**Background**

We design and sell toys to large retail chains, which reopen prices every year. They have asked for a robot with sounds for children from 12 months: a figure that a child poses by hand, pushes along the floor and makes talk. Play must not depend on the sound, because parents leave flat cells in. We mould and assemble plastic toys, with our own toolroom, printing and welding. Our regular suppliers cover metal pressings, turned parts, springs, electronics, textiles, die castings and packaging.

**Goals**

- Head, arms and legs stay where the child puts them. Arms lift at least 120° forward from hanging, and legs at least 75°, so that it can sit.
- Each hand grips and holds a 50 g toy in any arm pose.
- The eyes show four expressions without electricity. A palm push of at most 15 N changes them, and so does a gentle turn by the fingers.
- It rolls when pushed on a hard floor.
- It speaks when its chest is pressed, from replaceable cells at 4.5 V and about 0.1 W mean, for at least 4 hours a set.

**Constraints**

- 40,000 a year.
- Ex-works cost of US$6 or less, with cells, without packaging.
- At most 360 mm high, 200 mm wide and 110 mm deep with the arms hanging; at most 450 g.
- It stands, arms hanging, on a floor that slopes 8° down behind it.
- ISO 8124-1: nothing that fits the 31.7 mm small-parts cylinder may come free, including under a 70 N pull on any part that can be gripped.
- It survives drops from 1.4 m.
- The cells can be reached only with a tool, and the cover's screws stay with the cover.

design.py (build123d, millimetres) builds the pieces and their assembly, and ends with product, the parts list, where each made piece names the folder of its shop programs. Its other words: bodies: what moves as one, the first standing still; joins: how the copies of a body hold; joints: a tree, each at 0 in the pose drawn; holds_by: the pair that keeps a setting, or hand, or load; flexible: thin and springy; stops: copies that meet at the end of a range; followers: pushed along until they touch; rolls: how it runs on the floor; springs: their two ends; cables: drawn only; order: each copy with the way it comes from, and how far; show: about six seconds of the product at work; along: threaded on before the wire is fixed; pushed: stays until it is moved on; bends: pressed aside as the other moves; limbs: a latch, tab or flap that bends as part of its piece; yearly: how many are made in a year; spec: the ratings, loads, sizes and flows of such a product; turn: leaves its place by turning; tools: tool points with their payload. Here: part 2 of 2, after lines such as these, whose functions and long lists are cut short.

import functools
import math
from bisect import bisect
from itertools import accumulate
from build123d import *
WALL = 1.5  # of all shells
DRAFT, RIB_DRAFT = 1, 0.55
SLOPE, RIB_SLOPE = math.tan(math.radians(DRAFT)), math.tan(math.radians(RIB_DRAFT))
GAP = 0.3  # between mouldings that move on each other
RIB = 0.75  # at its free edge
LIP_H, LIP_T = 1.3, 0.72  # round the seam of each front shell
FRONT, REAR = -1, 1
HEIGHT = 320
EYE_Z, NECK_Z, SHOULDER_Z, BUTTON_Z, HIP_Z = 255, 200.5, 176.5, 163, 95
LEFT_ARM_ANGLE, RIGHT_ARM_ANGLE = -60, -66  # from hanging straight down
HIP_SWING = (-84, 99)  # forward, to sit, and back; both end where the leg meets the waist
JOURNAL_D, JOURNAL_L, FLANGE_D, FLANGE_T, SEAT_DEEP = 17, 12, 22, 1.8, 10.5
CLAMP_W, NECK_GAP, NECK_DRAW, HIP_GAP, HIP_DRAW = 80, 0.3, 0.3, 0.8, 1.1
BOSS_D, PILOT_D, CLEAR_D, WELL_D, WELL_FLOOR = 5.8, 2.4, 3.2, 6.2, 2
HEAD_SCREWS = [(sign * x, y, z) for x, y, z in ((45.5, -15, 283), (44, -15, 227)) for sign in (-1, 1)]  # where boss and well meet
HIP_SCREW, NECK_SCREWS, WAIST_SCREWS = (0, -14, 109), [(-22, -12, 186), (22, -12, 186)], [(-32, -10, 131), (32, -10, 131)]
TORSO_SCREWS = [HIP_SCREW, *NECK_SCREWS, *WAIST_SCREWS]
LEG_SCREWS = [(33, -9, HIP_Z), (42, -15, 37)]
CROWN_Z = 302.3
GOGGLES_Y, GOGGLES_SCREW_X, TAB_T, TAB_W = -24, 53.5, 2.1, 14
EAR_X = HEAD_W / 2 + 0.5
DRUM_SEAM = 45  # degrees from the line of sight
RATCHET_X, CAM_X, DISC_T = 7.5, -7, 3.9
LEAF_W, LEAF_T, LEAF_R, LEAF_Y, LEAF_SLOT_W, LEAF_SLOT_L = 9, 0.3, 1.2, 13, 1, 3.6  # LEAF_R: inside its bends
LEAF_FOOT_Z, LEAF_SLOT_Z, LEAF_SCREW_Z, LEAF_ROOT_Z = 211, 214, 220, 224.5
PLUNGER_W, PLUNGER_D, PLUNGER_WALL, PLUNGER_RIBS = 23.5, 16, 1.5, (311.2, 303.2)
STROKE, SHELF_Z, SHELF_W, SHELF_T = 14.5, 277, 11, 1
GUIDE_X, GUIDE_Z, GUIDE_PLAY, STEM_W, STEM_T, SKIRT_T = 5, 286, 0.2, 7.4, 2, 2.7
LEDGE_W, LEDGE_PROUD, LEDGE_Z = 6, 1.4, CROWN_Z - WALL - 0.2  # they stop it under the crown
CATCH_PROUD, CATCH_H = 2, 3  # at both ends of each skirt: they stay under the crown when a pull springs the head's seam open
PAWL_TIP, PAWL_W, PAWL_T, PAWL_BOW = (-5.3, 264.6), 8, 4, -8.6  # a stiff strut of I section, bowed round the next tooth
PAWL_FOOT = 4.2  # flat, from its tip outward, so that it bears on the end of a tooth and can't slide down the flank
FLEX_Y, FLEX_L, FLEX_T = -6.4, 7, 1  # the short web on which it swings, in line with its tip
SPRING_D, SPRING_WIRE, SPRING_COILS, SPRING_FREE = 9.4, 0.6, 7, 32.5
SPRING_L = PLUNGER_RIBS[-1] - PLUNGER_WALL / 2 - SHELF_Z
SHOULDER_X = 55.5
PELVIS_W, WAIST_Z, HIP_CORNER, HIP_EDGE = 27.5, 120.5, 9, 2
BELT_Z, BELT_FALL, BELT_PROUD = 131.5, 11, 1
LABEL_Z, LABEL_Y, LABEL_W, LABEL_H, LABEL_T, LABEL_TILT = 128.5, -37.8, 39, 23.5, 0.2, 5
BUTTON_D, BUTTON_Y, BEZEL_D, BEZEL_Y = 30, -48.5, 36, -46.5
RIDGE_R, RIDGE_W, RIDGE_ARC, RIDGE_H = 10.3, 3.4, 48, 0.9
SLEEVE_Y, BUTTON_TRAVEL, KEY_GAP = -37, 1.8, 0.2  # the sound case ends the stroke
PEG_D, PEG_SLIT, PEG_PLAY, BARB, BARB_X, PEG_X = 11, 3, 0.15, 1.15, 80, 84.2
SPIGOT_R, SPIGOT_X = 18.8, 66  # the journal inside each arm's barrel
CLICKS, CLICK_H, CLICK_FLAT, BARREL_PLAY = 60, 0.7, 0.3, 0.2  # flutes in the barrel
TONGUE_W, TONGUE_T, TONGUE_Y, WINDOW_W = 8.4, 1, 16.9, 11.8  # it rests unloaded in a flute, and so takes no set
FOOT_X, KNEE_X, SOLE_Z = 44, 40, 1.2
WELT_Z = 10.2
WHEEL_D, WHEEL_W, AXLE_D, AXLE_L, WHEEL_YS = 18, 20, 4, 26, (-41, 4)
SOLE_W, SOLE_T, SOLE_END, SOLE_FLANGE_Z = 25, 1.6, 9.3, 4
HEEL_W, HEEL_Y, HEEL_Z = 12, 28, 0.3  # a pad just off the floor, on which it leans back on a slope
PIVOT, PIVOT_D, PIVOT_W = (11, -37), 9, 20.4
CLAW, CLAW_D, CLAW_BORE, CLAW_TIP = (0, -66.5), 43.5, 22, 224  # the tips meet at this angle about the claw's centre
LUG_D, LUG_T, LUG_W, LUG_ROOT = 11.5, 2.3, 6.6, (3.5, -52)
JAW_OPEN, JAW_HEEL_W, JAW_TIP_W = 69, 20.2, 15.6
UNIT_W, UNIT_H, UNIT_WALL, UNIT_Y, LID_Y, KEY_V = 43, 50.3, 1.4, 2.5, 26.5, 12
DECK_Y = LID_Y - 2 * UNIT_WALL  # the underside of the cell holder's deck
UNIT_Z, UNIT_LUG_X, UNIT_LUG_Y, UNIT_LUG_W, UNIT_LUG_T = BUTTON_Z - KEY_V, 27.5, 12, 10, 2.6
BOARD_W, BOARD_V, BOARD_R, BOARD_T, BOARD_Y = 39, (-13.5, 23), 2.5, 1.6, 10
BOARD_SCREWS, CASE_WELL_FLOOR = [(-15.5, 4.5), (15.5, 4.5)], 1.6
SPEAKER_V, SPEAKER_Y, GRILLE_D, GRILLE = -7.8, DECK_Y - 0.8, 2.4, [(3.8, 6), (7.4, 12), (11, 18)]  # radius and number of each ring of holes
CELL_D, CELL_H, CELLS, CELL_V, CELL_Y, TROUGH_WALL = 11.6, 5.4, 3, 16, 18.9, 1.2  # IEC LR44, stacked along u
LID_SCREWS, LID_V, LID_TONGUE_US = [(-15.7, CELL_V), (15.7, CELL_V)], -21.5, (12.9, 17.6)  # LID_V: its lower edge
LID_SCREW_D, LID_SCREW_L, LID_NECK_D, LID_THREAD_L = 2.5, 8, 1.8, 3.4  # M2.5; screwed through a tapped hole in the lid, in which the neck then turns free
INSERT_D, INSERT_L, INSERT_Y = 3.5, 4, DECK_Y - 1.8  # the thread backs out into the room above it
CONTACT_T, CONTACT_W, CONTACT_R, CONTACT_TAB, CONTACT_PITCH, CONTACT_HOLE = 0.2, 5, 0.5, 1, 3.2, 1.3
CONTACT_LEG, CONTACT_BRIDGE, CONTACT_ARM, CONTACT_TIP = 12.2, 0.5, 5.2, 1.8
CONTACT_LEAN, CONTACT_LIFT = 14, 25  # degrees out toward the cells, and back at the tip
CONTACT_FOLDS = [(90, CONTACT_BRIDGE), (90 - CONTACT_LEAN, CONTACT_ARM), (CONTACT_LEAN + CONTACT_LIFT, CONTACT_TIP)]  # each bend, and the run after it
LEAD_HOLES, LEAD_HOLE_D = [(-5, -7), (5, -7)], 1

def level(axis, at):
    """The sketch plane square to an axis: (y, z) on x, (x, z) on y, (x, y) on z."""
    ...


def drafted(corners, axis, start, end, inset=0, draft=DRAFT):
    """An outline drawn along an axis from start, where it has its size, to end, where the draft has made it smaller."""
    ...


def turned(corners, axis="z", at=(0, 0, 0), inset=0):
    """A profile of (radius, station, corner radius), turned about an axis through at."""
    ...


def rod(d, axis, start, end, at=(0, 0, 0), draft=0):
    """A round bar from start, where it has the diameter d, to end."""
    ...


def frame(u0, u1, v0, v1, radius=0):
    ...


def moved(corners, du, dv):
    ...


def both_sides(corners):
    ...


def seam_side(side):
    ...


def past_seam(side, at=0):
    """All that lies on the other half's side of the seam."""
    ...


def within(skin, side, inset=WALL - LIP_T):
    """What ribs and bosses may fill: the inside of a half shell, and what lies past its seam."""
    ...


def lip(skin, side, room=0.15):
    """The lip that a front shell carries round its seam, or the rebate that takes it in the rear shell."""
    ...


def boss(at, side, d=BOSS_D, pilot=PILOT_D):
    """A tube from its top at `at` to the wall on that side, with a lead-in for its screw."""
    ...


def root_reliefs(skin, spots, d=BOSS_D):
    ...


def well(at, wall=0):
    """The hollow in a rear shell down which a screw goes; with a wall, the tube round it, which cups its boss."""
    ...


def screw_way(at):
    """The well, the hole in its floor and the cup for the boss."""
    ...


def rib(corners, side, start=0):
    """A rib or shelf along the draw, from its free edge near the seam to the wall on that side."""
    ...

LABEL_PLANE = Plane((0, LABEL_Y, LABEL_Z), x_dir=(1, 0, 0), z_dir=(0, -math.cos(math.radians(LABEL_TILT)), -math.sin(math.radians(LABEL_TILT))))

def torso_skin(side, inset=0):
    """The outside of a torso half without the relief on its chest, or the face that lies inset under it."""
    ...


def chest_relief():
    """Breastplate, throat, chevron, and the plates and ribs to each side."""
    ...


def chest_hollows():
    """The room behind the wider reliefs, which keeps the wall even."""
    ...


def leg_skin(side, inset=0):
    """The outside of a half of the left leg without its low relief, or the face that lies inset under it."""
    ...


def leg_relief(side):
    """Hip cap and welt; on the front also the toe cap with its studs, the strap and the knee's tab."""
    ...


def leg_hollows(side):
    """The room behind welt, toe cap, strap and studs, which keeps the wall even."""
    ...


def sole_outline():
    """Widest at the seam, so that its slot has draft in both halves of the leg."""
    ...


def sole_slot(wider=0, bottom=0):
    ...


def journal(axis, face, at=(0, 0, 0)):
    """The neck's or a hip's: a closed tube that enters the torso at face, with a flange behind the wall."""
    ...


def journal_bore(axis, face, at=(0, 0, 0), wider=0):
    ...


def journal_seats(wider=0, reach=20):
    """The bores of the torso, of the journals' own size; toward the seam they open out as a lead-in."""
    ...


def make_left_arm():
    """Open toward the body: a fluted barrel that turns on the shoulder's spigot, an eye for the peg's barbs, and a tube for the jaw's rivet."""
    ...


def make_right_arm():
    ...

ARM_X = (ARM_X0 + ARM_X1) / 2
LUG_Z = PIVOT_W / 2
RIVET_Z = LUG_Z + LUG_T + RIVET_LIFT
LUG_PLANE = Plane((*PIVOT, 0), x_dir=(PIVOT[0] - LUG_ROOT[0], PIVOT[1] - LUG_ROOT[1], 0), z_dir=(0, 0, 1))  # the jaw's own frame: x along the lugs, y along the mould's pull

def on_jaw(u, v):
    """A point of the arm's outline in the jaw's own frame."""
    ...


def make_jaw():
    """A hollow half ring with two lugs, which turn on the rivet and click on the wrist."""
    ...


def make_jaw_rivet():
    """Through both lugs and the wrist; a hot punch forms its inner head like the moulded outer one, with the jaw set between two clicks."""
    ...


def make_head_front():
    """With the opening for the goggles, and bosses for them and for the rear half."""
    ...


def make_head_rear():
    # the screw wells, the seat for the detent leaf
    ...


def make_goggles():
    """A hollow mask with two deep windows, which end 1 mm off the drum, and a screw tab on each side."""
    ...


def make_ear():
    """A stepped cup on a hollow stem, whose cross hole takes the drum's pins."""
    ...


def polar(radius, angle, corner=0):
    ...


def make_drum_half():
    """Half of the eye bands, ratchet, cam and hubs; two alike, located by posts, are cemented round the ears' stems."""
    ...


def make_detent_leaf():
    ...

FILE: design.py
def make_plunger():
    """A block cored from both sides, with stop ledges and catches, a stem for the spring, and a pawl that swings on a thin web."""
    half, deep, wall, foot = PLUNGER_W / 2, PLUNGER_D / 2, PLUNGER_WALL, SHELF_Z + STROKE
    seat, floors = SHELF_Z + SPRING_L, [HEIGHT - wall / 2, *PLUNGER_RIBS]
    (y, z), inner, outer, web = PAWL_TIP, FLEX_Y + FLEX_T / 2, FLEX_Y - FLEX_T / 2, foot - FLEX_L
    pawl = [(y, z, 0), (y, z + 1.2, 0), (PAWL_BOW, z + 10, 4), (PAWL_BOW, z + 13.5, 3), (inner, web - 2, 2), (inner, foot - 0.5, 1), (inner + 0.4, foot + 0.5, 0),
            (outer - 0.7, foot + 0.5, 0), (outer, foot - 0.5, 1), (outer, web, 1), (PAWL_BOW - PAWL_T, z + 14.5, 4), (PAWL_BOW - PAWL_T, z + 8.5, 4), (y - PAWL_FOOT, z, 0)]
    a, b = PAWL_BOW - 1.3, PAWL_BOW - PAWL_T + 1.3
    hollow = [(y - 1.6, z + 1.8, 0.3), (a, z + 9.7, 2), (a, z + 13.8, 2), (a + 0.6, z + 15, 0.3), (a - 0.2, z + 15.5, 0.3), (b, z + 14, 2), (b, z + 8.8, 2), (y - PAWL_FOOT + 0.8, z + 1.8, 0.3)]
    with BuildPart() as plunger:
        add(drafted(frame(-deep, deep, foot, HEIGHT, 0.6)[:2] + frame(-deep, deep, foot, HEIGHT, 1.6)[2:], "x", 0, half, draft=0.5))
        add(drafted(frame(-deep - LEDGE_PROUD, deep + LEDGE_PROUD, LEDGE_Z - 2, LEDGE_Z), "x", 0, LEDGE_W / 2, draft=0.5))
        add(drafted(frame(-deep, deep, LEDGE_Z - CATCH_H, LEDGE_Z), "x", 0, half + CATCH_PROUD, draft=0.5))
        for top, bottom in zip(floors, floors[1:]):
            add(drafted(frame(wall - deep, deep - wall, bottom + wall / 2, top - wall / 2, 0.8), "x", wall / 2, half + 1, draft=-0.5), mode=Mode.SUBTRACT)
        add(drafted(frame(SKIRT_T - deep, deep - SKIRT_T, foot - 2, seat, 0.8), "x", 0, half + CATCH_PROUD + 1, draft=-0.5), mode=Mode.SUBTRACT)
        for reach, wide, end in ((STEM_W / 2, STEM_T / 2, foot + GAP), (STEM_T / 2, STEM_W / 2, SHELF_Z - 2.4)):
            add(drafted(frame(-wide, wide, end, seat + 0.5, 0.8), "x", 0, reach))
        mirror(about=Plane.YZ)
        add(drafted(pawl, "x", RATCHET_X - PAWL_W / 2, RATCHET_X + PAWL_W / 2, draft=0.5))
        add([drafted(hollow, "x", RATCHET_X + sign * PAWL_W / 2, RATCHET_X + sign * wall / 2, draft=0.5) for sign in (-1, 1)], mode=Mode.SUBTRACT)
    return plunger.part


def make_spring():
    with BuildPart() as spring:
        with BuildSketch():
            Circle(SPRING_D / 2)
            Circle(SPRING_D / 2 - SPRING_WIRE, mode=Mode.SUBTRACT)
        extrude(amount=SPRING_L)
    return spring.part


def seat_ribs(side):
    """The inner seats of neck and hips, and the webs that tie the hips' screw to the walls of the pelvis."""
    _, y, z = HIP_SCREW
    webs = [rib(frame(sign * (BOSS_D / 2 - 0.5), sign * PELVIS_W / 2, z - RIB / 2, z + RIB / 2), side, 2 + HIP_DRAW - y if side == FRONT else LIP_H + HIP_GAP + 0.3) for sign in (-1, 1)]
    neck, hip, reach = NECK_Z - SEAT_DEEP, PELVIS_W / 2 - SEAT_DEEP, FLANGE_D / 2 + 0.5
    top = z - 4 if side == FRONT else z  # the hips' ribs pass under the screw's well in front, and join it behind
    return [rib(frame(-reach, reach, neck - RIB / 2, neck + RIB / 2), side), *(rib(frame(x - RIB / 2, x + RIB / 2, 75, top), side) for x in (-hip, hip)), *webs]


def torso_shell(side, pads=()):
    """What both torso halves have: wall, lip, and for neck and hips a seat in the wall and one in a rib."""
    with BuildPart() as shell:
        add(torso_skin(side))
        for pad in pads:
            add(pad)
        add(torso_skin(side, WALL), mode=Mode.SUBTRACT)
        add(lip(torso_skin, side, HIP_GAP + 0.05), mode=Mode.ADD if side == FRONT else Mode.SUBTRACT)
        add(Compound(seat_ribs(side)) & within(torso_skin, side))
        add(journal_seats(), mode=Mode.SUBTRACT)
        if side == FRONT:  # the lip stops short of each seat
            r = JOURNAL_D / 2 + 0.7
            add([drafted(gap, "y", 0, LIP_H + 1, draft=0) for gap in (frame(-r, r, NECK_Z - 3, NECK_Z + 1), frame(-20, 20, HIP_Z - r, HIP_Z + r))], mode=Mode.SUBTRACT)
        else:
            for low, high, gap in ((HIP_Z, BELT_Z, HIP_GAP), (SHOULDER_Z, HEIGHT, NECK_GAP)):
                add(drafted(frame(-CLAMP_W / 2, CLAMP_W / 2, low, high), "y", -1, gap, draft=0), mode=Mode.SUBTRACT)
    return shell.part


def shoulder_peg():
    """The left one: two prongs with a crescent barb on each, which stand on two deep ribs inside the spigot."""
    r, catch, root, slit = PEG_D / 2, BARB_X + 0.15, SPIGOT_X - 0.05, PEG_SLIT / 2
    with BuildPart() as peg:
        add(rod(PEG_D, "x", root - 1.5, catch + 0.4))
        add(turned([(0, catch), (r, catch), (r, catch + 0.8), (r - 1.9, PEG_X, 1.2), (0, PEG_X)], "x", (0, 0, BARB)))
        add(drafted(frame(root - 2, root - 0.6, 0, r), "y", r, -SPIGOT_R, draft=-RIB_DRAFT) & rod(2 * SPIGOT_R - WALL, "x", 0, root))
        add(rib(frame(SHOULDER_X + 0.6, root - 1, slit + 1, slit + 2.8), FRONT, 0.7) & rod(2 * SPIGOT_R - WALL, "x", 0, root))
        add(drafted(frame(SHOULDER_X + 0.6, root - 1, slit + 1, slit + 2.8), "y", -0.7, r, draft=RIB_DRAFT))
        split(bisect_by=Plane.XY, keep=Keep.TOP)
        mirror(about=Plane.XY)
        add([drafted(frame(root + 0.1, PEG_X + 2, -slit, slit, 1.2), "y", 0, 8 * way, draft=-RIB_DRAFT) for way in (-1, 1)], mode=Mode.SUBTRACT)
    return Pos(0, 0, SHOULDER_Z) * peg.part


def spigot_window(wider=0, end=SPIGOT_X + 2):
    """The gap in the rear half of the left spigot, for the peg's root and the tongue."""
    return drafted(frame(SHOULDER_X + 0.3, end, SHOULDER_Z - WINDOW_W / 2, SHOULDER_Z + WINDOW_W / 2), "y", -1, SPIGOT_R + 1, -wider, RIB_DRAFT)


def shoulder_tongue():
    """The left one: its nose clicks from flute to flute, and keeps the arm's pose."""
    back, crest = TONGUE_Y + TONGUE_T, SPIGOT_R + BARREL_PLAY + CLICK_H - 0.1
    nose = [(back - 0.1, -1, 0), (crest - 0.8, -0.9, 0), (crest, -0.1, 0), (crest, 0.1, 0), (crest - 0.8, 0.9, 0), (back - 0.1, 1, 0)]
    ramps = [(SPIGOT_X - 4, back - 1, 0), (SPIGOT_X - 0.1, back - 1, 0), (SPIGOT_X - 0.2, crest - 0.9, 0), (SPIGOT_X - 1.8, crest + 0.1, 0), (SPIGOT_X - 3.6, crest + 0.1, 0)]
    with BuildPart() as tongue:
        add(drafted(frame(SHOULDER_X - 1, SPIGOT_X, -TONGUE_W / 2, TONGUE_W / 2, 0.8), "y", TONGUE_Y, back))
        add(drafted(nose, "x", SHOULDER_X, SPIGOT_X, draft=0) & drafted(ramps, "z", -2, 2, draft=0))
    return Pos(0, 0, SHOULDER_Z) * tongue.part


def make_torso_front():
    """With the button's bezel and sleeve, five bosses, and both shoulder pegs."""
    at = (0, 0, BUTTON_Z)
    bosses = [boss((x, y - draw, z), FRONT) for spots, draw in (([HIP_SCREW], HIP_DRAW), (NECK_SCREWS, NECK_DRAW), (WAIST_SCREWS, 0)) for x, y, z in spots]
    with BuildPart() as torso:
        add(torso_shell(FRONT, chest_relief()))
        add(root_reliefs(torso_skin, WAIST_SCREWS), mode=Mode.SUBTRACT)
        add(Compound(bosses) & within(torso_skin, FRONT))
        add(turned([(0, BEZEL_Y), (BEZEL_D / 2 - 0.3, BEZEL_Y, 1.2), (BEZEL_D / 2 + 0.3, -41), (BEZEL_D / 2 + 0.3, -39.6), (0, -39.6)], "y", at) - torso_skin(FRONT, WALL - LIP_T))
        for hollow in chest_hollows():
            add(hollow - [*bosses, seat_ribs(FRONT)[0]], mode=Mode.SUBTRACT)
        add(rod(BUTTON_D + 3.6, "y", BEZEL_Y + 1, SLEEVE_Y, at, 0.6))
        add(rod(BUTTON_D + 2 * GAP, "y", SLEEVE_Y + 1, BEZEL_Y - 1, at, 0.6), mode=Mode.SUBTRACT)
        add([drafted(frame(sign * SHOULDER_X, sign * (SPIGOT_X + 1), SHOULDER_Z - 6.5, SHOULDER_Z + 6.5), "y", 0, LIP_H + 1, draft=0) for sign in (-1, 1)], mode=Mode.SUBTRACT)
        peg = shoulder_peg()
        add([peg, peg.mirror(Plane.YZ)])
    return torso.part


def unit_outline(inset=0):
    return frame(inset - UNIT_W / 2, UNIT_W / 2 - inset, inset - UNIT_H / 2, UNIT_H / 2 - inset, 4 - inset)


def make_torso_rear():
    # the bay for the sound unit
    bay, mouth, window, tongue = moved(unit_outline(), 0, UNIT_Z), LID_Y - 6, spigot_window(), shoulder_tongue()
    with BuildPart() as torso:
        add(torso_shell(REAR))
        fittings = [drafted(bay, "y", mouth, 40, -1.1, -0.6), *(well(at, 1.3) for at in TORSO_SCREWS)]
        fittings += [boss((x, UNIT_LUG_Y + UNIT_LUG_T, UNIT_Z), REAR) for x in (-UNIT_LUG_X, UNIT_LUG_X)]
        add(Compound(fittings) & within(torso_skin, REAR))
        add(drafted(bay, "y", mouth - 1, 40, -0.2, 0.6), mode=Mode.SUBTRACT)
        add([way for at in TORSO_SCREWS for way in screw_way(at)], mode=Mode.SUBTRACT)
        add([window, window.mirror(Plane.YZ)], mode=Mode.SUBTRACT)
        add([tongue, tongue.mirror(Plane.YZ)])
    return torso.part


def make_chest_button():
    """Along y, about its own axis: a cap with four ridges, and a stem that carries the spring, presses the rubber key and lands on the sound case."""
    r, flange = BUTTON_D / 2, SLEEVE_Y + WALL
    seat, stop, tip, cap = UNIT_Y - SPRING_L, UNIT_Y - BUTTON_TRAVEL, BOARD_Y - KEY_H - KEY_GAP, BUTTON_Y + 2.4
    with BuildPart() as button:
        add(turned([(0, BUTTON_Y), (r - 0.15, BUTTON_Y, 1.2), (r, SLEEVE_Y), (r + 1.5, SLEEVE_Y), (r + 1.5, flange), (r - WALL + 0.15, flange),
                    (r - WALL - 0.1, cap, 0.5), (0, cap)], "y"))
        with BuildSketch(level("y", BUTTON_Y)):
            for middle in range(45, 360, 90):
                SlotArc(Edge.make_circle(RIDGE_R, start_angle=middle - RIDGE_ARC / 2, end_angle=middle + RIDGE_ARC / 2), RIDGE_W)
        extrude(amount=RIDGE_H)
        fillet(button.edges().group_by(Axis.Y)[0], RIDGE_H - 0.1)
        steps = drafted(both_sides([(6.5, BUTTON_Y + 1, 0), (5.5, seat, 0), (STEM_W / 2 + 0.3, seat, 0), (STEM_W / 2 + 0.05, stop, 0),
                                    (1.6, stop, 0), (1.45, tip, 0.4)]), "z", -2, 2, draft=0)
        blade = drafted(frame(-8, 8, -RIB / 2, RIB / 2), "y", tip + 0.1, BUTTON_Y, draft=-RIB_DRAFT) & steps
        add([blade, Rot(0, 90, 0) * blade])
    return button.part


def make_label():
    with BuildPart() as label:
        with BuildSketch():
            Ellipse(LABEL_W / 2, LABEL_H / 2)
        extrude(amount=LABEL_T)
    return label.part


@functools.cache
def leg_half(side):
    """A half of the left leg, with half of the hip's journal, and ribs that bear on a wheel's axle."""
    room, wheel = leg_skin(side, WALL), WHEEL_YS[side == REAR]
    bearing, hip = (WHEEL_D + AXLE_D) / 2 - 0.02, ("x", PELVIS_W / 2, (0, 0, HIP_Z))
    ribs = [rib(frame(x - RIB / 2, x + RIB / 2, bearing, 36 if side == FRONT else 22), side, abs(wheel) - 5) for x in (FOOT_X - SOLE_W / 2 + 1.1, FOOT_X + SOLE_W / 2 - 1.1)]
    with BuildPart() as leg:
        add(leg_skin(side))
        for pad in leg_relief(side):
            add(pad)
        add(journal(*hip))
        if side == REAR:
            add(drafted(frame(FOOT_X - HEEL_W / 2, FOOT_X + HEEL_W / 2, HEEL_Z, WELT_Z / 2, 0.5), "y", WHEEL_YS[1] + SOLE_END - 0.5, HEEL_Y, draft=RIB_DRAFT))
        split(bisect_by=Plane.XZ, keep=seam_side(side))
        add(room, mode=Mode.SUBTRACT)
        add(lip(leg_skin, side), mode=Mode.ADD if side == FRONT else Mode.SUBTRACT)
        for hollow in leg_hollows(side):
            add(hollow - ribs, mode=Mode.SUBTRACT)
        add(journal_bore(*hip), mode=Mode.SUBTRACT)
        add(sole_slot(), mode=Mode.SUBTRACT)
        fittings = [*ribs, *(boss(at, FRONT) if side == FRONT else well(at, 1.3) for at in LEG_SCREWS)]
        if side == FRONT:
            add(root_reliefs(leg_skin, LEG_SCREWS), mode=Mode.SUBTRACT)
        add(Compound(fittings) & within(leg_skin, side))
        if side == REAR:
            add([way for at in LEG_SCREWS for way in screw_way(at)], mode=Mode.SUBTRACT)
    return leg.part


def other_hand(part, plane):
    with BuildPart() as twin:
        add(mirror(part, about=plane, mode=Mode.PRIVATE))
    return twin.part


def make_left_leg_front():
    return leg_half(FRONT)


def make_left_leg_rear():
    return leg_half(REAR)


def make_right_leg_front():
    return other_hand(leg_half(FRONT), Plane.YZ)


def make_right_leg_rear():
    return other_hand(leg_half(REAR), Plane.YZ)


def make_sole():
    """A tray that fills the slot under a foot and seats both wheels."""
    half, y0, y1, floor = SOLE_W / 2, WHEEL_YS[0] - SOLE_END, WHEEL_YS[1] + SOLE_END, SOLE_Z + 0.4
    axle = WHEEL_D / 2
    with BuildPart() as sole:
        add(drafted(sole_outline(), "z", SOLE_FLANGE_Z, floor))
        add(drafted(frame(-half - 2, half + 2, y0 + 2.5, y1 - 2.5, 1), "z", SOLE_FLANGE_Z, SOLE_FLANGE_Z + 1.4))
        add(drafted(frame(-half + 0.2, half - 0.2, y0 + 3, y1 - 3), "z", SOLE_FLANGE_Z + 1, axle + AXLE_D / 2 - 0.2))
        add(drafted(frame(-WHEEL_W / 2 - GAP, WHEEL_W / 2 + GAP, y0 - 1, y1 + 1), "z", floor + SOLE_T, 12, draft=-DRAFT), mode=Mode.SUBTRACT)
        for y in WHEEL_YS:
            add(drafted(frame(0.1 - WHEEL_W / 2 - GAP, WHEEL_W / 2 + GAP - 0.1, y - 7.4, y + 7.4), "z", 0, 4, draft=0), mode=Mode.SUBTRACT)
            r = AXLE_D / 2 + 0.2
            add(drafted([(y - r, axle - r, 2), (y + r, axle - r, 2), (y + r + 0.3, 12, 0), (y - r - 0.3, 12, 0)], "x", -half - 1, half + 1, draft=0), mode=Mode.SUBTRACT)
    return sole.part


def make_wheel():
    """A roller cored from both sides; four spokes carry its stub axles."""
    r, stub = WHEEL_D / 2, AXLE_D / 2
    half = [(stub - 0.1, AXLE_L / 2, 0.5), (stub + 0.1, 0.7, 0.5), (r - 1.6, 0.7, 0.5), (r - 1.45, WHEEL_W / 2, 0), (r - 0.12, WHEEL_W / 2, 0.5)]
    with BuildPart() as wheel:
        add(turned([(0, AXLE_L / 2), *half, (r, 0), *((u, -v, c) for u, v, c in half[::-1]), (0, -AXLE_L / 2)], "x"))
        spokes = [drafted(frame(1 - r, r - 1, -0.6, 0.6), "x", 0, way * (WHEEL_W / 2 - 0.4), draft=RIB_DRAFT) for way in (-1, 1)]
        add([Rot(turn, 0, 0) * spoke for spoke in spokes for turn in (0, 90)])
    return wheel.part


def grille(start, end):
    spots = [(0, 0, 0), *(polar(radius, 360 * k / count) for radius, count in GRILLE for k in range(count))]
    return [rod(GRILLE_D, "y", start, end, (u, 0, SPEAKER_V + v)) for u, v, _ in spots]


def make_sound_case():
    """Open to the back: a guide and stop for the button's stem, a tube that clamps the rubber key to the board, two screw wells, two lugs."""
    floor, middle, key = UNIT_Y + UNIT_WALL, UNIT_LUG_Y + UNIT_LUG_T / 2, (0, 0, KEY_V)
    lugs, rim = frame(-UNIT_LUG_X - 3.6, UNIT_LUG_X + 3.6, -UNIT_LUG_W / 2, UNIT_LUG_W / 2, 3.5), BOARD_Y - KEY_RIM_H + 0.05
    with BuildPart() as case:
        for wall_end, lug_end in ((UNIT_Y, UNIT_LUG_Y), (DECK_Y, UNIT_LUG_Y + UNIT_LUG_T)):
            add([drafted(unit_outline(), "y", middle, wall_end, draft=0.5), drafted(lugs, "y", middle, lug_end)])
        add(drafted(unit_outline(UNIT_WALL + 0.1), "y", floor, DECK_Y + 1, draft=-0.5), mode=Mode.SUBTRACT)
        r = KEY_D / 2
        add(turned([(r - 1.2, floor - 0.5), (r + 1.1, floor - 0.5), (r + 1, BOARD_Y), (r + 0.2, BOARD_Y), (r + 0.1, rim), (r - 1.1, rim)], "y", key))
        add(turned([(0, UNIT_Y - 0.4), (2.8, UNIT_Y - 0.4), (1.9, UNIT_Y + 0.5), (1.9, floor + 0.1), (0, floor + 0.1)], "y", key), mode=Mode.SUBTRACT)
        for u, v in BOARD_SCREWS:
            r, side = WELL_D / 2 + 1.2, math.copysign(1, u)
            add(drafted([(side * (UNIT_W / 2 - 0.7), v - r, 0), (u - side * r, v - r, 4), (u - side * r, v + r, 4), (side * (UNIT_W / 2 - 0.7), v + r, 0)], "y", floor - 0.5, BOARD_Y))
            add([rod(WELL_D + 0.2, "y", UNIT_Y - 1, BOARD_Y - CASE_WELL_FLOOR, (u, 0, v), DRAFT), rod(CLEAR_D, "y", floor, BOARD_Y + 1, (u, 0, v))], mode=Mode.SUBTRACT)
        add([rod(CLEAR_D, "y", UNIT_LUG_Y - 1, UNIT_LUG_Y + UNIT_LUG_T + 1, (u, 0, 0)) for u in (-UNIT_LUG_X, UNIT_LUG_X)], mode=Mode.SUBTRACT)
    return case.part


STACK_U = CELLS * CELL_H / 2
CONTACT_BELOW, CONTACT_BEND = BOARD_T + 0.8, CONTACT_R + CONTACT_T / 2
CONTACT_U = STACK_U + 2 * CONTACT_BEND + CONTACT_BRIDGE + CONTACT_ARM * math.sin(math.radians(CONTACT_LEAN)) + CONTACT_T / 2

def trough(wall=0, top=LID_Y):
    """The bed of the cells, whose ends stop the stack before a contact is overbent, and a niche for each contact; with a wall, their outside."""
    r, reach, half = CELL_D / 2 + 0.2 + wall, CONTACT_U + CONTACT_T / 2 + 0.2 + wall, CONTACT_W / 2 + 0.4 + wall
    bed = [(top, CELL_V - r - 0.1, 0), (CELL_Y - r, CELL_V - r, r - 0.4), (CELL_Y - r, CELL_V + r, r - 0.4), (top, CELL_V + r + 0.1, 0)]
    floor = BOARD_Y + BOARD_T + (TROUGH_WALL - wall if wall else -1)
    with BuildPart() as room:
        add(drafted(bed, "x", -20, 20, draft=0) & drafted(frame(-STACK_U - 0.4 - wall, STACK_U + 0.4 + wall, 0, 30), "y", top + 1, BOARD_Y, draft=0.5))
        add([drafted(frame(sign * (STACK_U - 1.1 - wall), sign * reach, CELL_V - half, CELL_V + half), "y", top, floor, draft=0.5) for sign in (-1, 1)])
    return room.part


def tongue_windows(wider=0, top=DECK_Y + UNIT_WALL):
    return [drafted(frame(*(sign * u for u in LID_TONGUE_US), LID_V - 2.1, LID_V + 3.5), "y", DECK_Y - 2, top, -0.3 - wider) for sign in (-1, 1)]


def make_cell_holder():
    """A deck with the cells' trough, the speaker's seat and grille, bosses for the board and the inserts, and a sill over the lid's tongues."""
    top, r, board = DECK_Y + UNIT_WALL, SPEAKER_D / 2, BOARD_Y + BOARD_T
    with BuildPart() as holder:
        add(drafted(unit_outline(0.15), "y", DECK_Y, LID_Y))
        add(drafted(frame(-UNIT_W, UNIT_W, LID_V - 0.5, UNIT_H), "y", top, LID_Y + 1, draft=0), mode=Mode.SUBTRACT)
        add(drafted(unit_outline(UNIT_WALL + 0.05), "y", DECK_Y, DECK_Y - 1.2, draft=8) - drafted(unit_outline(UNIT_WALL + 1.1), "y", DECK_Y, DECK_Y - 2, draft=0))
        add(turned([(r - SPEAKER_RIM + 0.4, DECK_Y), (r + 1.4, DECK_Y), (r + 1.3, SPEAKER_Y - 1.8), (r + 0.4, SPEAKER_Y - 1.8), (r + 0.1, SPEAKER_Y - 1.4),
                    (r + 0.1, SPEAKER_Y), (r - SPEAKER_RIM + 0.4, SPEAKER_Y)], "y", (0, 0, SPEAKER_V)))
        add(trough(TROUGH_WALL, DECK_Y + 0.5))
        add([boss((u, board, v), REAR) - past_seam(FRONT, DECK_Y + 0.3) for u, v in BOARD_SCREWS])
        add([rod(2 * INSERT_D, "y", DECK_Y + 0.5, INSERT_Y - INSERT_L - 2.2, (u, 0, v), RIB_DRAFT) for u, v in LID_SCREWS])
        add(trough(), mode=Mode.SUBTRACT)
        add(drafted(frame(-STACK_U, STACK_U, CELL_V - CELL_D / 2, CELL_V + CELL_D / 2), "y", top - 1, top + 0.1, 0.1, -45), mode=Mode.SUBTRACT)  # the lead-in for the cells
        r, foot = INSERT_D / 2, INSERT_Y - INSERT_L - 1
        add([turned([(0, top + 1), (r + 0.4, top + 1), (r + 0.3, INSERT_Y + 0.3), (r, INSERT_Y), (r - (INSERT_Y - foot) * RIB_SLOPE, foot), (0, foot)], "y", (u, 0, v)) for u, v in LID_SCREWS], mode=Mode.SUBTRACT)
        add([*grille(DECK_Y - 0.1, top + 1), *tongue_windows()], mode=Mode.SUBTRACT)
    return holder.part


def make_sound_lid():
    """It hooks under the holder's sill with two tongues, so it fits one way only, and boxes in the cells between its two captive screws."""
    under, (*_, upper_right, upper_left) = LID_Y - UNIT_WALL, unit_outline(0.3)
    tongue = [(under + 0.1, LID_V + 2.4, 0), (under + 0.1, LID_V + 0.1, 0), (under - 0.1, LID_V + 0.1, 0), (under - 0.1, LID_V - 1.2, 0), (under - 0.5, LID_V - 1.7, 0),
              (under - 1.4, LID_V - 1.7, 0), (under - 1.4, LID_V + 1.2, 0)]
    with BuildPart() as lid:
        add(drafted([(upper_left[0], LID_V, 1), (upper_right[0], LID_V, 1), upper_right, upper_left], "y", under, LID_Y))
        add([drafted(tongue, "x", *(sign * u for u in LID_TONGUE_US), draft=0) for sign in (-1, 1)])
        add([*grille(under - 0.1, LID_Y + 1), *(rod(LID_SCREW_D, "y", under - 1, LID_Y + 1, (u, 0, v)) for u, v in LID_SCREWS)], mode=Mode.SUBTRACT)
    return lid.part


def make_sound_board():
    """Parts and key on top, toward the chest; the contacts stand on its underside."""
    with BuildPart() as board:
        with BuildSketch():
            with Locations((0, sum(BOARD_V) / 2)):
                RectangleRounded(BOARD_W, BOARD_V[1] - BOARD_V[0], BOARD_R)
            for d, spots in ((CLEAR_D, BOARD_SCREWS), (LEAD_HOLE_D, LEAD_HOLES),
                             (CONTACT_HOLE, [(sign * CONTACT_U, CELL_V + way * CONTACT_PITCH / 2) for sign in (-1, 1) for way in (-1, 1)])):
                with Locations(*spots):
                    Circle(d / 2, mode=Mode.SUBTRACT)
        extrude(amount=BOARD_T)
    return board.part


def make_cell_contact():
    """It stands on z = 0 with two tabs through the board; its arm is folded back down, so that a cell slides past it from above."""
    with BuildPart() as contact:
        with BuildSketch(Plane.YZ):
            with BuildLine():
                path = Line((0, -CONTACT_BELOW), (0, CONTACT_LEG))
                for turn, run in CONTACT_FOLDS:
                    bend = JernArc(path @ 1, path % 1, CONTACT_BEND, -turn)
                    path = Line(bend @ 1, bend @ 1 + (bend % 1) * run)
            trace(line_width=CONTACT_T)
        extrude(amount=CONTACT_W / 2, both=True)
        with BuildSketch(Plane.XZ):
            with Locations((0, -CONTACT_BELOW)):
                Rectangle(2 * CONTACT_W, 2 * CONTACT_BELOW)
                with GridLocations(CONTACT_PITCH, 0, 2, 1):
                    Rectangle(CONTACT_TAB, 2 * CONTACT_BELOW, mode=Mode.SUBTRACT)
        extrude(amount=1, both=True, mode=Mode.SUBTRACT)
    return contact.part


def make_cell():
    """IEC LR44, with its minus cap on z = 0."""
    with BuildPart() as cell:
        add(turned([(0, 0), (4.3, 0), (4.3, 0.3), (CELL_D / 2, 0.3, 0.5), (CELL_D / 2, CELL_H, 0.4), (0, CELL_H)]))
    return cell.part


def make_lid_screw():
    """Captive pan-head screw: a neck under the head, and the thread at the tip."""
    r, neck, start = LID_SCREW_D / 2, LID_NECK_D / 2, LID_THREAD_L - LID_SCREW_L
    with BuildPart() as screw:
        add(turned([(0, -LID_SCREW_L), (r - 0.3, -LID_SCREW_L), (r, 0.3 - LID_SCREW_L), (r, start), (neck, start + 0.2), (neck, 0), (2 * r, 0), (2 * r, 0.9), (1.2 * r, 2.1), (0, 2.1)]))
        with BuildSketch(Plane.XY.offset(2.1)):
            Rectangle(2 * r, 0.5)
            Rectangle(0.5, 2 * r)
        extrude(amount=-1.3, mode=Mode.SUBTRACT)
    return screw.part


def make_lid_insert():
    with BuildPart() as insert:
        with BuildSketch():
            Circle(INSERT_D / 2)
            Circle(LID_SCREW_D / 2, mode=Mode.SUBTRACT)
        extrude(amount=-INSERT_L)
    return insert.part


def make_screw(d, length):
    """Pan-head screw for plastics, with a cross recess."""
    r, high = 0.95 * d, 0.83 * d
    with BuildPart() as screw:
        add(turned([(0, -length), (0.1 * d, -length), (d / 2, 0.8 * d - length), (d / 2, 0), (r, 0), (r, 0.55 * high), (0.65 * r, high), (0, high)]))
        with BuildSketch(Plane.XY.offset(high)):
            Rectangle(r, 0.2 * d)
            Rectangle(0.2 * d, r)
        extrude(amount=-0.6 * high, mode=Mode.SUBTRACT)
    return screw.part


# Bought: small loudspeaker 28 x 5, 32 ohm
SPEAKER_D = 28  # outside diameter
SPEAKER_H = 5  # depth over all
SPEAKER_RIM = 2  # width of the gasket on the rim
SPEAKER_RIM_H = 0.6  # gasket thickness
SPEAKER_TRAY = 2.6  # basket depth, rim to floor
SPEAKER_FLOOR = 22  # diameter of the basket's floor
SPEAKER_CUP = 13.5  # magnet cup diameter
SPEAKER_VENT = 2.2  # vents in the floor


def make_speaker_basket():
    a, b, g = SPEAKER_D / 2 - SPEAKER_RIM - 0.8, SPEAKER_FLOOR / 2, -SPEAKER_RIM_H
    with BuildPart() as basket:
        with BuildSketch(Plane.XZ):  # 0.5 mm sheet, pressed to a tray with a flat rim
            with BuildLine():
                Polyline((0, -SPEAKER_TRAY), (b, -SPEAKER_TRAY), (a, g), (SPEAKER_D / 2, g), (SPEAKER_D / 2, g - 0.5), (a + 0.5, g - 0.5), (b + 0.4, -SPEAKER_TRAY - 0.5), (0, -SPEAKER_TRAY - 0.5), close=True)
            make_face()
        revolve(axis=Axis.Z)
        with PolarLocations((SPEAKER_CUP + SPEAKER_FLOOR) / 4, 6):
            Cylinder(SPEAKER_VENT / 2, 100, mode=Mode.SUBTRACT)
        with Locations((0, 0, -SPEAKER_H)):
            Cylinder(SPEAKER_CUP / 2, SPEAKER_H - SPEAKER_TRAY, align=(Align.CENTER, Align.CENTER, Align.MIN))  # the magnet in its cup
        fillet(basket.edges().group_by(Axis.Z)[0], 0.5)
    return basket.part


def make_speaker_cone():
    a, g, c = SPEAKER_D / 2 - SPEAKER_RIM, -SPEAKER_RIM_H, SPEAKER_CUP * 0.36
    roll, low = 0.07 * SPEAKER_D, -SPEAKER_TRAY + 0.6
    with BuildPart() as cone:
        with BuildSketch(Plane.XZ):  # rim, roll, cone and dome: one curve drawn twice, 0.25 mm apart
            with BuildLine():
                for up in (0, 0.25):
                    Line((a - 0.02, g + up), (a - 0.8, g + up))
                    ThreePointArc((a - 0.8, g + up), (a - 0.8 - roll / 2, g + up + 0.1 * roll), (a - 0.8 - roll, g + up))
                    Line((a - 0.8 - roll, g + up), (c, low + up))
                    ThreePointArc((c, low + up), (c / 2, low + up + 0.19 * c), (0, low + up + 0.25 * c))
                Line((a - 0.02, g), (a - 0.02, g + 0.25))
                Line((0, low + 0.25 * c), (0, low + 0.25 * c + 0.25))
            make_face()
        revolve(axis=Axis.Z)
    return cone.part


def make_speaker_gasket():
    with BuildPart() as gasket:
        Cylinder(SPEAKER_D / 2, SPEAKER_RIM_H, align=(Align.CENTER, Align.CENTER, Align.MAX))
        Cylinder(SPEAKER_D / 2 - SPEAKER_RIM, SPEAKER_RIM_H, align=(Align.CENTER, Align.CENTER, Align.MAX), mode=Mode.SUBTRACT)
    return gasket.part


def make_speaker_terminals():
    wide = (SPEAKER_FLOOR - SPEAKER_CUP) / 2 - 0.6
    with BuildPart() as terminals:
        with Locations((0, -(SPEAKER_FLOOR + SPEAKER_CUP) / 4, -SPEAKER_TRAY - 0.5)):
            Box(SPEAKER_CUP * 0.38, wide, 0.6, align=(Align.CENTER, Align.CENTER, Align.MAX))
        with Locations((-SPEAKER_CUP * 0.1, -(SPEAKER_FLOOR + SPEAKER_CUP) / 4, -SPEAKER_TRAY - 1.1), (SPEAKER_CUP * 0.1, -(SPEAKER_FLOOR + SPEAKER_CUP) / 4, -SPEAKER_TRAY - 1.1)):
            Cylinder(min(wide, SPEAKER_CUP * 0.2) * 0.4, 0.2, align=(Align.CENTER, Align.CENTER, Align.MAX))  # solder
    return terminals.part


# Bought: conductive silicone key 10 x 5. Its web folds, its carbon pill bridges two pads on the board, and its rubber post then gives, with about 5 N
KEY_D, KEY_H, KEY_RIM_H, KEY_TOP_D, KEY_PILL_D = 10, 5, 0.8, 4.4, 3.5
KEY_TRAVEL = 1  # until the pill touches


def make_key_skirt():
    r, top = KEY_D / 2, KEY_TOP_D / 2
    with BuildPart() as skirt:
        add(turned([(r - 1.6, 0), (r, 0), (r, KEY_RIM_H), (r - 1.2, KEY_RIM_H), (top + 0.4, 2.6), (top + 0.03, 2.6), (top + 0.03, 2.3), (r - 1.6, KEY_RIM_H)]))
    return skirt.part


def make_key_post():
    top, pill = KEY_TOP_D / 2, KEY_PILL_D / 2
    with BuildPart() as post:
        add(turned([(0, KEY_TRAVEL), (pill, KEY_TRAVEL), (pill, KEY_TRAVEL + 0.5), (top, KEY_TRAVEL + 0.5), (top, KEY_H, 0.4), (0, KEY_H)]))
    return post.part


HANDS = {"left": 1, "right": -1}
ARM_ANGLE = {"left": LEFT_ARM_ANGLE, "right": RIGHT_ARM_ANGLE}
ARM = {hand: Pos(0, 0, SHOULDER_Z) * Rot(angle, 0, 0) * Plane.YZ.location for hand, angle in ARM_ANGLE.items()}
DRUM = Pos(0, 0, EYE_Z) * Rot(DRUM_SEAM, 0, 0)
UNIT = Pos(0, 0, UNIT_Z)
FACING_FRONT, FACING_REAR = Rot(90, 0, 0), Rot(-90, 0, 0)
BOARD = UNIT * Pos(0, BOARD_Y + BOARD_T, 0) * FACING_FRONT
SPEAKER = UNIT * Pos(0, SPEAKER_Y, SPEAKER_V) * FACING_REAR * Rot(0, 0, 180)
SWITCH = BOARD * Pos(0, KEY_V, BOARD_T)
WHEELS = {f"{hand} {end} wheel": (sign * FOOT_X, y, WHEEL_D / 2) for hand, sign in HANDS.items() for end, y in zip(("front", "rear"), WHEEL_YS)}
SHELL_SCREWS = [*HEAD_SCREWS, *TORSO_SCREWS, *((sign * x, y, z) for sign in HANDS.values() for x, y, z in LEG_SCREWS)]

if __name__ == "__main__":
    drum_half, ear, spring, jaw, rivet, sole, wheel = make_drum_half(), make_ear(), make_spring(), make_jaw(), make_jaw_rivet(), make_sole(), make_wheel()
    cell, contact, screw, small_screw, lid_screw, insert = make_cell(), make_cell_contact(), make_screw(2.9, 9.5), make_screw(2.2, 6.5), make_lid_screw(), make_lid_insert()
    assembly = Compound(children=[
        Location() * make_torso_front(),  # Torso front-1
        Location() * make_torso_rear(),  # Torso rear-1
        Location((0, 0, BUTTON_Z)) * make_chest_button(),  # Chest button-1
        LABEL_PLANE.location * make_label(),  # Label-1
        Location() * make_head_front(),  # Head front-1
        Location() * make_head_rear(),  # Head rear-1
        Location() * make_goggles(),  # Goggles-1
        *[DRUM * Rot(turn, 0, 0) * drum_half for turn in (0, 180)],  # Drum half
        *[DRUM * Pos(sign * EAR_X, 0, 0) * Rot(0, sign * 90, 0) * ear for sign in HANDS.values()],  # Ear
        Location() * make_detent_leaf(),  # Detent leaf-1
        Location() * make_plunger(),  # Plunger-1
        Location((0, 0, SHELF_Z)) * spring,  # Return spring-1
        Location((0, UNIT_Y, BUTTON_Z)) * FACING_FRONT * spring,  # Return spring-2
        ARM["left"] * make_left_arm(),  # Left arm-1
        ARM["right"] * make_right_arm(),  # Right arm-1
        *[ARM[hand] * Pos(0, 0, sign * ARM_X) * LUG_PLANE.location * jaw for hand, sign in HANDS.items()],  # Jaw
        *[ARM[hand] * Pos(*PIVOT, sign * ARM_X) * Rot(90 - 90 * sign, 0, 0) * rivet for hand, sign in HANDS.items()],  # Jaw rivet
        Location() * make_left_leg_front(),  # Left leg front-1
        Location() * make_left_leg_rear(),  # Left leg rear-1
        Location() * make_right_leg_front(),  # Right leg front-1
        Location() * make_right_leg_rear(),  # Right leg rear-1
        *[Location((sign * FOOT_X, 0, 0)) * sole for sign in HANDS.values()],  # Sole
        *[Location(at) * wheel for at in WHEELS.values()],  # Wheel
        UNIT * make_sound_case(),  # Sound case-1
        UNIT * make_cell_holder(),  # Cell holder-1
        UNIT * make_sound_lid(),  # Sound lid-1
        BOARD * make_sound_board(),  # Sound board-1
        *[BOARD * Pos(sign * CONTACT_U, CELL_V) * Rot(0, 0, sign * 90) * Rot(0, 180, 0) * contact for sign in (-1, 1)],  # Cell contact
        *[UNIT * Pos(n * CELL_H - STACK_U, CELL_Y, CELL_V) * Rot(0, 90, 0) * cell for n in range(CELLS)],  # Cell
        SWITCH * make_key_skirt(),  # Switch body-1
        SWITCH * make_key_post(),  # Switch button-1
        SPEAKER * make_speaker_basket(),  # Speaker basket-1
        SPEAKER * make_speaker_cone(),  # Speaker cone-1
        SPEAKER * make_speaker_gasket(),  # Speaker gasket-1
        SPEAKER * make_speaker_terminals(),  # Speaker terminals-1
        *[Pos(x, y + WELL_FLOOR, z) * FACING_REAR * screw for x, y, z in SHELL_SCREWS],  # Screw
        *[Pos(x, UNIT_LUG_Y, UNIT_Z) * FACING_FRONT * screw for x in (-UNIT_LUG_X, UNIT_LUG_X)],  # Screw
        *[UNIT * Pos(u, BOARD_Y - CASE_WELL_FLOOR, v) * FACING_FRONT * screw for u, v in BOARD_SCREWS],  # Screw
        *[Pos(x, GOGGLES_Y, EYE_Z) * FACING_REAR * small_screw for x in (-GOGGLES_SCREW_X, GOGGLES_SCREW_X)],  # Small screw
        Location((CAM_X, LEAF_Y, LEAF_SCREW_Z)) * FACING_FRONT * small_screw,  # Small screw-3
        *[UNIT * Pos(u, INSERT_Y, v) * FACING_REAR * insert for u, v in LID_SCREWS],  # Lid insert
        *[UNIT * Pos(u, LID_Y, v) * FACING_REAR * lid_screw for u, v in LID_SCREWS],  # Lid screw
    ])

BLUE, RED, YELLOW, GREEN, WHITE = "#0f8cf0 plastic", "#c42a20 plastic", "#f5d018 plastic", "#a2d826 plastic", "#f2f0f2 plastic"
X, Y, Z = [1, 0, 0], [0, 1, 0], [0, 0, 1]
TO_FRONT, DOWN = [0, -1, 0], [0, 0, -1]


def made(name, finish, material="PP", **more):
    return {name: {"folder": name.lower().replace(" ", "_"), "material": material, "finish": finish, **more}}


def copies(name, *numbers):
    return [f"{name}-{n}" for n in numbers]


def on_arm(hand, u, v):
    return list((ARM[hand] * Pos(u, v, HANDS[hand] * ARM_X)).position)


def put(names, way, travel):
    return {"put": [names] if isinstance(names, str) else names, "from": way, "travel": travel}


def limb_bodies(hand, n):
    name = hand.title()
    return {f"{hand} arm": [f"{name} arm-1", f"Jaw rivet-{n}"], f"{hand} jaw": [f"Jaw-{n}"],
            f"{hand} leg": [f"{name} leg front-1", f"{name} leg rear-1", f"Sole-{n}", *copies("Screw", 8 + 2 * n, 9 + 2 * n)]}


def clicks(hand, n):
    """What springs in an arm's joints: the tongue in the shoulder, and both lugs of the jaw."""
    sign, root = HANDS[hand], SHOULDER_X + 0.4
    xs = sorted([sign * root, sign * (SPIGOT_X + 1)])
    springs = [{"name": f"{hand} tongue", "of": "Torso rear-1", "box": [[xs[0], TONGUE_Y - 0.5, SHOULDER_Z - TONGUE_W / 2 - 0.3], [xs[1], SPIGOT_R + 2, SHOULDER_Z + TONGUE_W / 2 + 0.3]],
                "at": [sign * root, TONGUE_Y + TONGUE_T / 2, SHOULDER_Z], "axis": [0, 0, -sign], "range": [0, 6]}]
    jaw, root = ARM[hand] * Pos(0, 0, sign * ARM_X) * LUG_PLANE.location, on_jaw(*CLAW)[0] + CLAW_D / 2 + 0.2
    for flank, way in (("outer", sign), ("inner", -sign)):
        zs = sorted([way * (LUG_Z - 1), way * RIVET_Z])
        springs.append({"name": f"{hand} {flank} lug", "of": f"Jaw-{n}", "box": [[root, -LUG_D, zs[0]], [LUG_D, LUG_D, zs[1]]],
                        "at": list((jaw * Pos(root, 0, way * (LUG_Z + LUG_T / 2))).position), "axis": list(-way * jaw.y_axis.direction), "range": [0, 2.2]})
    return springs


def limb_joints(hand, n):
    name, sign = hand.title(), HANDS[hand]
    return [{"name": f"{hand} shoulder", "type": "hinge", "on": "torso", "moves": f"{hand} arm", "at": [sign * ARM_X, 0, SHOULDER_Z], "axis": X,
             "after": {"neck": 90}, "holds_by": ["Torso rear-1", f"{name} arm-1"]},  # all round with the head turned aside, else 145 degrees each way from hanging
            {"name": f"{hand} jaw", "type": "hinge", "on": f"{hand} arm", "moves": f"{hand} jaw", "at": on_arm(hand, *PIVOT), "axis": [-1, 0, 0], "range": [0, JAW_OPEN], "holds_by": [f"Jaw-{n}", f"{name} arm-1"]},
            {"name": f"{hand} hip", "type": "hinge", "on": "torso", "moves": f"{hand} leg", "at": [sign * PELVIS_W / 2, 0, HIP_Z], "axis": X, "range": list(HIP_SWING), "lifted": True,
             "holds_by": ["Torso rear-1", f"{name} leg rear-1"]}]


def limb_groups(hand, n):
    name, sign = hand.title(), HANDS[hand]
    wheels = [{"put": [f"Sole-{n}"]}, put(copies("Wheel", 2 * n - 1, 2 * n), Z, 20)]
    jaw_way = list((ARM[hand] * LUG_PLANE.location).y_axis.direction)
    return [{"group": f"{hand} sole", "steps": wheels},
            {"group": f"{hand} leg", "steps": [{"put": [f"{name} leg front-1"]}, put(f"@{hand} sole", Y, 60), put(f"{name} leg rear-1", Y, 30), put(copies("Screw", 8 + 2 * n, 9 + 2 * n), Y, 50)]},
            {"group": f"{hand} arm", "steps": [{"put": [f"{name} arm-1"]}, put(f"Jaw-{n}", jaw_way, 25), put(f"Jaw rivet-{n}", [sign, 0, 0], 32)]}]


def speaker_lead(sign, u, v):
    tag = SPEAKER * Pos(-sign * SPEAKER_CUP * 0.1, -(SPEAKER_FLOOR + SPEAKER_CUP) / 4, -SPEAKER_TRAY - 1.4)
    return {"d": 0.7, "finish": "red plastic" if sign > 0 else "black plastic",
            "through": [["torso", list(tag.position), [sign, -0.5, 0]], ["torso", [u, BOARD_Y + BOARD_T, UNIT_Z + v], TO_FRONT]]}


LIMBS = list(zip(HANDS, (1, 2)))
SPEAKER_NAME, SWITCH_NAME = "small loudspeaker 28 x 5, 32 ohm, 0.25 W", "conductive silicone rubber key switch 10 x 5, carbon pill, 1.2 N"
SPEAKER_PARTS = ["Speaker basket-1", "Speaker cone-1", "Speaker gasket-1", "Speaker terminals-1"]

product = {
    "name": "Toddler's posable robot with turning eyes and sound",
    "yearly": 40000,
    "pieces": {
        **made("Torso front", RED), **made("Torso rear", RED), **made("Chest button", GREEN), **made("Label", WHITE, "PET"),
        **made("Head front", BLUE), **made("Head rear", BLUE), **made("Goggles", GREEN), **made("Ear", WHITE), **made("Plunger", YELLOW),
        **made("Drum half", WHITE, "ABS"), **made("Detent leaf", "stainless steel", "stainless spring steel 301", flexible=True), **made("Return spring", "zinc steel", "spring steel"),
        **made("Left arm", YELLOW), **made("Right arm", YELLOW), **made("Jaw", GREEN), **made("Jaw rivet", GREEN, set=True),
        **made("Left leg front", BLUE), **made("Left leg rear", BLUE), **made("Right leg front", BLUE), **made("Right leg rear", BLUE), **made("Sole", BLUE), **made("Wheel", YELLOW),
        **made("Sound case", RED, "ABS"), **made("Cell holder", RED, "ABS"), **made("Sound lid", RED, "ABS"),
        **made("Sound board", "green", "FR4"), **made("Cell contact", "nickel", "phosphor bronze", flexible=True),
        "Cell": {"bought": "alkaline button cell LR44, 1.5 V, 0.12 Ah", "material": "steel", "finish": "nickel", "grams": 2},
        "Switch body": {"bought": SWITCH_NAME, "material": "silicone", "finish": "grey plastic", "grams": 0.05},
        "Switch button": {"bought": SWITCH_NAME, "material": "silicone", "finish": "grey plastic", "grams": 0.07},
        "Speaker basket": {"bought": SPEAKER_NAME, "material": "zinc steel", "finish": "zinc steel", "grams": 5.2},
        "Speaker cone": {"bought": SPEAKER_NAME, "material": "paper or polyester film", "finish": "black", "grams": 0.16, "flexible": True},
        "Speaker gasket": {"bought": SPEAKER_NAME, "material": "grey board", "finish": "grey", "grams": 0.08},
        "Speaker terminals": {"bought": SPEAKER_NAME, "material": "epoxy board with solder pads", "finish": "green", "grams": 0.03},
        "Screw": {"bought": "TAPPING 2.9x9.5"}, "Small screw": {"bought": "TAPPING 2.2x6.5"}, "Lid insert": {"bought": "INSERT M2.5x4"},
        "Lid screw": {"bought": "captive pan-head screw M2.5 x 8, neck 1.8, cross recess", "material": "steel", "finish": "zinc steel", "grams": 0.45,
                      "threads": [{"male": True, "d": LID_SCREW_D, "pitch": 0.45, "from": [0, 0, LID_THREAD_L - LID_SCREW_L], "to": [0, 0, -LID_SCREW_L]}]},
    },
    "bodies": {
        "torso": ["Torso front-1", "Torso rear-1"],
        "head": ["Head front-1", "Head rear-1", "Goggles-1", "Detent leaf-1", "Return spring-1", *copies("Screw", 1, 2, 3, 4), *copies("Small screw", 1, 2, 3)],
        "eyes": [*copies("Drum half", 1, 2), *copies("Ear", 1, 2)],
        "plunger": ["Plunger-1"], "button": ["Chest button-1"], "key": ["Switch button-1"],
        **limb_bodies(*LIMBS[0]), **limb_bodies(*LIMBS[1]),
        **{name: [f"Wheel-{n}"] for n, name in enumerate(WHEELS, 1)},
    },
    "joins": [
        ["Drum half-1", "Drum half-2", "glue"],  # solvent cement on the seam
        ["Label-1", "Torso front-1", "glue"],  # its own pressure-sensitive adhesive
        ["Speaker gasket-1", "Cell holder-1", "glue"], *([name, "Cell holder-1", "press"] for name in copies("Lid insert", 1, 2)),
        # these snap together and still turn on each other
        ["Left arm-1", "Torso front-1", "snap"], ["Right arm-1", "Torso front-1", "snap"],
        *([name, "Sound board-1", "solder"] for name in copies("Cell contact", 1, 2)),
    ],
    "joints": [
        {"name": "neck", "type": "hinge", "on": "torso", "moves": "head", "at": [0, 0, NECK_Z], "axis": Z, "holds_by": ["Torso rear-1", "Head rear-1"]},
        {"name": "eyes", "type": "hinge", "on": "head", "moves": "eyes", "at": [0, 0, EYE_Z], "axis": X, "holds_by": ["Detent leaf-1", "Drum half-1"]},  # each half carries half of the cam, and they take turns
        {"name": "plunger", "type": "slide", "on": "head", "moves": "plunger", "at": [0, 0, CROWN_Z], "axis": DOWN, "range": [0, STROKE]},
        {"name": "button", "type": "slide", "on": "torso", "moves": "button", "at": [0, BUTTON_Y, BUTTON_Z], "axis": Y, "range": [0, BUTTON_TRAVEL]},
        {"name": "key", "type": "slide", "on": "torso", "moves": "key", "at": [0, BOARD_Y - KEY_H, BUTTON_Z], "axis": Y, "range": [0, BUTTON_TRAVEL - KEY_GAP]},
        *limb_joints(*LIMBS[0]), *limb_joints(*LIMBS[1]),
        *({"name": name, "type": "hinge", "on": name.split()[0] + " leg", "moves": name, "at": at, "axis": X} for name, at in WHEELS.items()),
    ],
    "stops": [{"joint": "plunger", "at": 0, "between": ["Plunger-1", "Head front-1"]}, {"joint": "plunger", "at": STROKE, "between": ["Plunger-1", "Head rear-1"]},
              {"joint": "button", "at": 0, "between": ["Chest button-1", "Torso front-1"]}, {"joint": "button", "at": BUTTON_TRAVEL, "between": ["Chest button-1", "Sound case-1"]}],
    "followers": [{"joint": "key", "between": ["Switch button-1", "Chest button-1"], "toward": -1},
                  *({"joint": limb["name"], "between": [limb["name"], f"{hand.title()} arm-1"], "toward": -1} for hand, n in LIMBS for limb in clicks(hand, n)),
                  {"joint": "eyes", "between": ["Drum half-1", "pawl"], "pushed": True}],  # the pawl bends on its way back
    "limbs": [{"name": "pawl", "of": "Plunger-1", "box": [[RATCHET_X - PAWL_W / 2 - 0.5, PAWL_BOW - PAWL_T - 1, PAWL_TIP[1] - 1], [PLUNGER_W, PAWL_TIP[0] + 0.5, SHELF_Z + STROKE - 0.5]],
               "at": [RATCHET_X, FLEX_Y, SHELF_Z + STROKE - FLEX_L / 2], "axis": [-1, 0, 0], "range": [0, 9]}, *clicks(*LIMBS[0]), *clicks(*LIMBS[1])],
    "bends": [["Detent leaf-1", "Drum half-1"], ["Detent leaf-1", "Drum half-2"]],
    "springs": [{"copy": "Return spring-1", "from": ["head", [0, 0, SHELF_Z]], "to": ["plunger", [0, 0, SHELF_Z + SPRING_L]]},
                {"copy": "Return spring-2", "from": ["torso", [0, UNIT_Y, BUTTON_Z]], "to": ["button", [0, UNIT_Y - SPRING_L, BUTTON_Z]]}],
    "rolls": {"along": TO_FRONT, "wheels": [[name, f"Wheel-{n}"] for n, name in enumerate(WHEELS, 1)]},
    "tools": [{"on": f"{hand.title()} arm-1", "at": on_arm(hand, *CLAW), "payload_kg": 0.05} for hand in HANDS],
    # One rail: three LR44 in series, a 0.1 A self-resetting fuse and a diode against reversed cells; 4.5 V, 23 mA in the mean while speaking and 2 uA asleep. The chest button's
    # rubber key wakes the voice chip, whose two PWM outputs switch the bridge that drives the speaker through these two leads. No wire crosses a joint.
    "cables": [speaker_lead(sign, *hole) for sign, hole in zip((-1, 1), LEAD_HOLES)],
    "order": [
        *limb_groups(*LIMBS[0]), *limb_groups(*LIMBS[1]),
        {"group": "drum", "steps": [{"put": ["Drum half-2"]}, put(copies("Ear", 1, 2), list(DRUM.z_axis.direction), 30), put("Drum half-1", list(DRUM.z_axis.direction), 30)]},
        {"group": "plunger", "steps": [{"put": ["Plunger-1"]}, put("Return spring-1", DOWN, 35)]},
        {"group": "face", "steps": [{"put": ["Head front-1"]}, put("Goggles-1", Y, 50), put(copies("Small screw", 1, 2), Y, 35)]},
        # the spring's end is set on the shelf, and the plunger is pressed down on it and held under the crown until the face is on
        {"group": "head", "steps": [{"put": ["Head rear-1"]}, put("Detent leaf-1", TO_FRONT, 30), put("Small screw-3", TO_FRONT, 30), put("@plunger", TO_FRONT, 30), put("@drum", TO_FRONT, 50),
                                    put("@face", TO_FRONT, 55), put(copies("Screw", 1, 2, 3, 4), Y, 60)]},
        {"group": "board", "steps": [{"put": ["Sound board-1"]}, put(copies("Cell contact", 1, 2), Y, 10)]},
        {"group": "holder", "steps": [{"put": ["Cell holder-1"]}, put(copies("Lid insert", 1, 2), Y, 10), put(SPEAKER_PARTS, TO_FRONT, 20), put("@board", TO_FRONT, 20)]},
        {"group": "sound unit", "steps": [{"put": ["Sound case-1"]}, put(["Switch body-1", "Switch button-1"], Y, 25), put("@holder", Y, 25), put(copies("Screw", 16, 17), TO_FRONT, 20),
                                          *(put(name, Y, 15) for name in copies("Cell", 1, 3, 2)),
                                          {"put": ["Sound lid-1"], "turn": {"at": [0, LID_Y - UNIT_WALL, UNIT_Z + LID_V - 0.5], "axis": [-1, 0, 0], "angle": 12}, "path": [[0, 0.3, 1.5], [0, 15, 0]]},
                                          put(copies("Lid screw", 1, 2), Y, 12)]},
        {"group": "back", "steps": [{"put": ["Torso rear-1"]}, put("@sound unit", TO_FRONT, 45), put(copies("Screw", 14, 15), TO_FRONT, 25)]},
        {"put": ["Torso front-1"]}, put("Chest button-1", Y, 55), put("Return spring-2", Y, 35), put("@head", Y, 60), put("@left leg", Y, 70), put("@right leg", Y, 70),
        put("@back", Y, 50), put(copies("Screw", 5, 6, 7, 8, 9), Y, 55),
        put("@left arm", X, 35), put("@right arm", [-1, 0, 0], 35), put("Label-1", list(LABEL_PLANE.z_dir), 10),
    ],
    "show": [{"move": {"roll": 120, "neck": 50, "left shoulder": 60, "right shoulder": 20}, "seconds": 1.2},
             {"move": {"neck": 0, "left shoulder": 0, "right shoulder": -20, "left jaw": 65, "right jaw": 65, "plunger": STROKE}, "seconds": 1.2},
             {"move": {"left jaw": 0, "right jaw": 0, "plunger": 0, "button": BUTTON_TRAVEL, "right shoulder": -60}, "seconds": 1},
             {"move": {"button": 0, "left hip": -45, "left shoulder": 100, "right shoulder": -30}, "seconds": 1},
             {"move": {"left hip": 0, "left shoulder": 30, "right shoulder": 30}, "seconds": 0.7},
             {"move": {"right hip": -45, "left shoulder": -30, "right shoulder": 100}, "seconds": 0.8},
             {"move": {"right hip": 0, "left shoulder": 0, "right shoulder": 0, "neck": -30}, "seconds": 0.8}],
    "spec": {"size": [None, None, HEIGHT], "grams": 360, "volts": 4.5, "watts": 0.1},
}
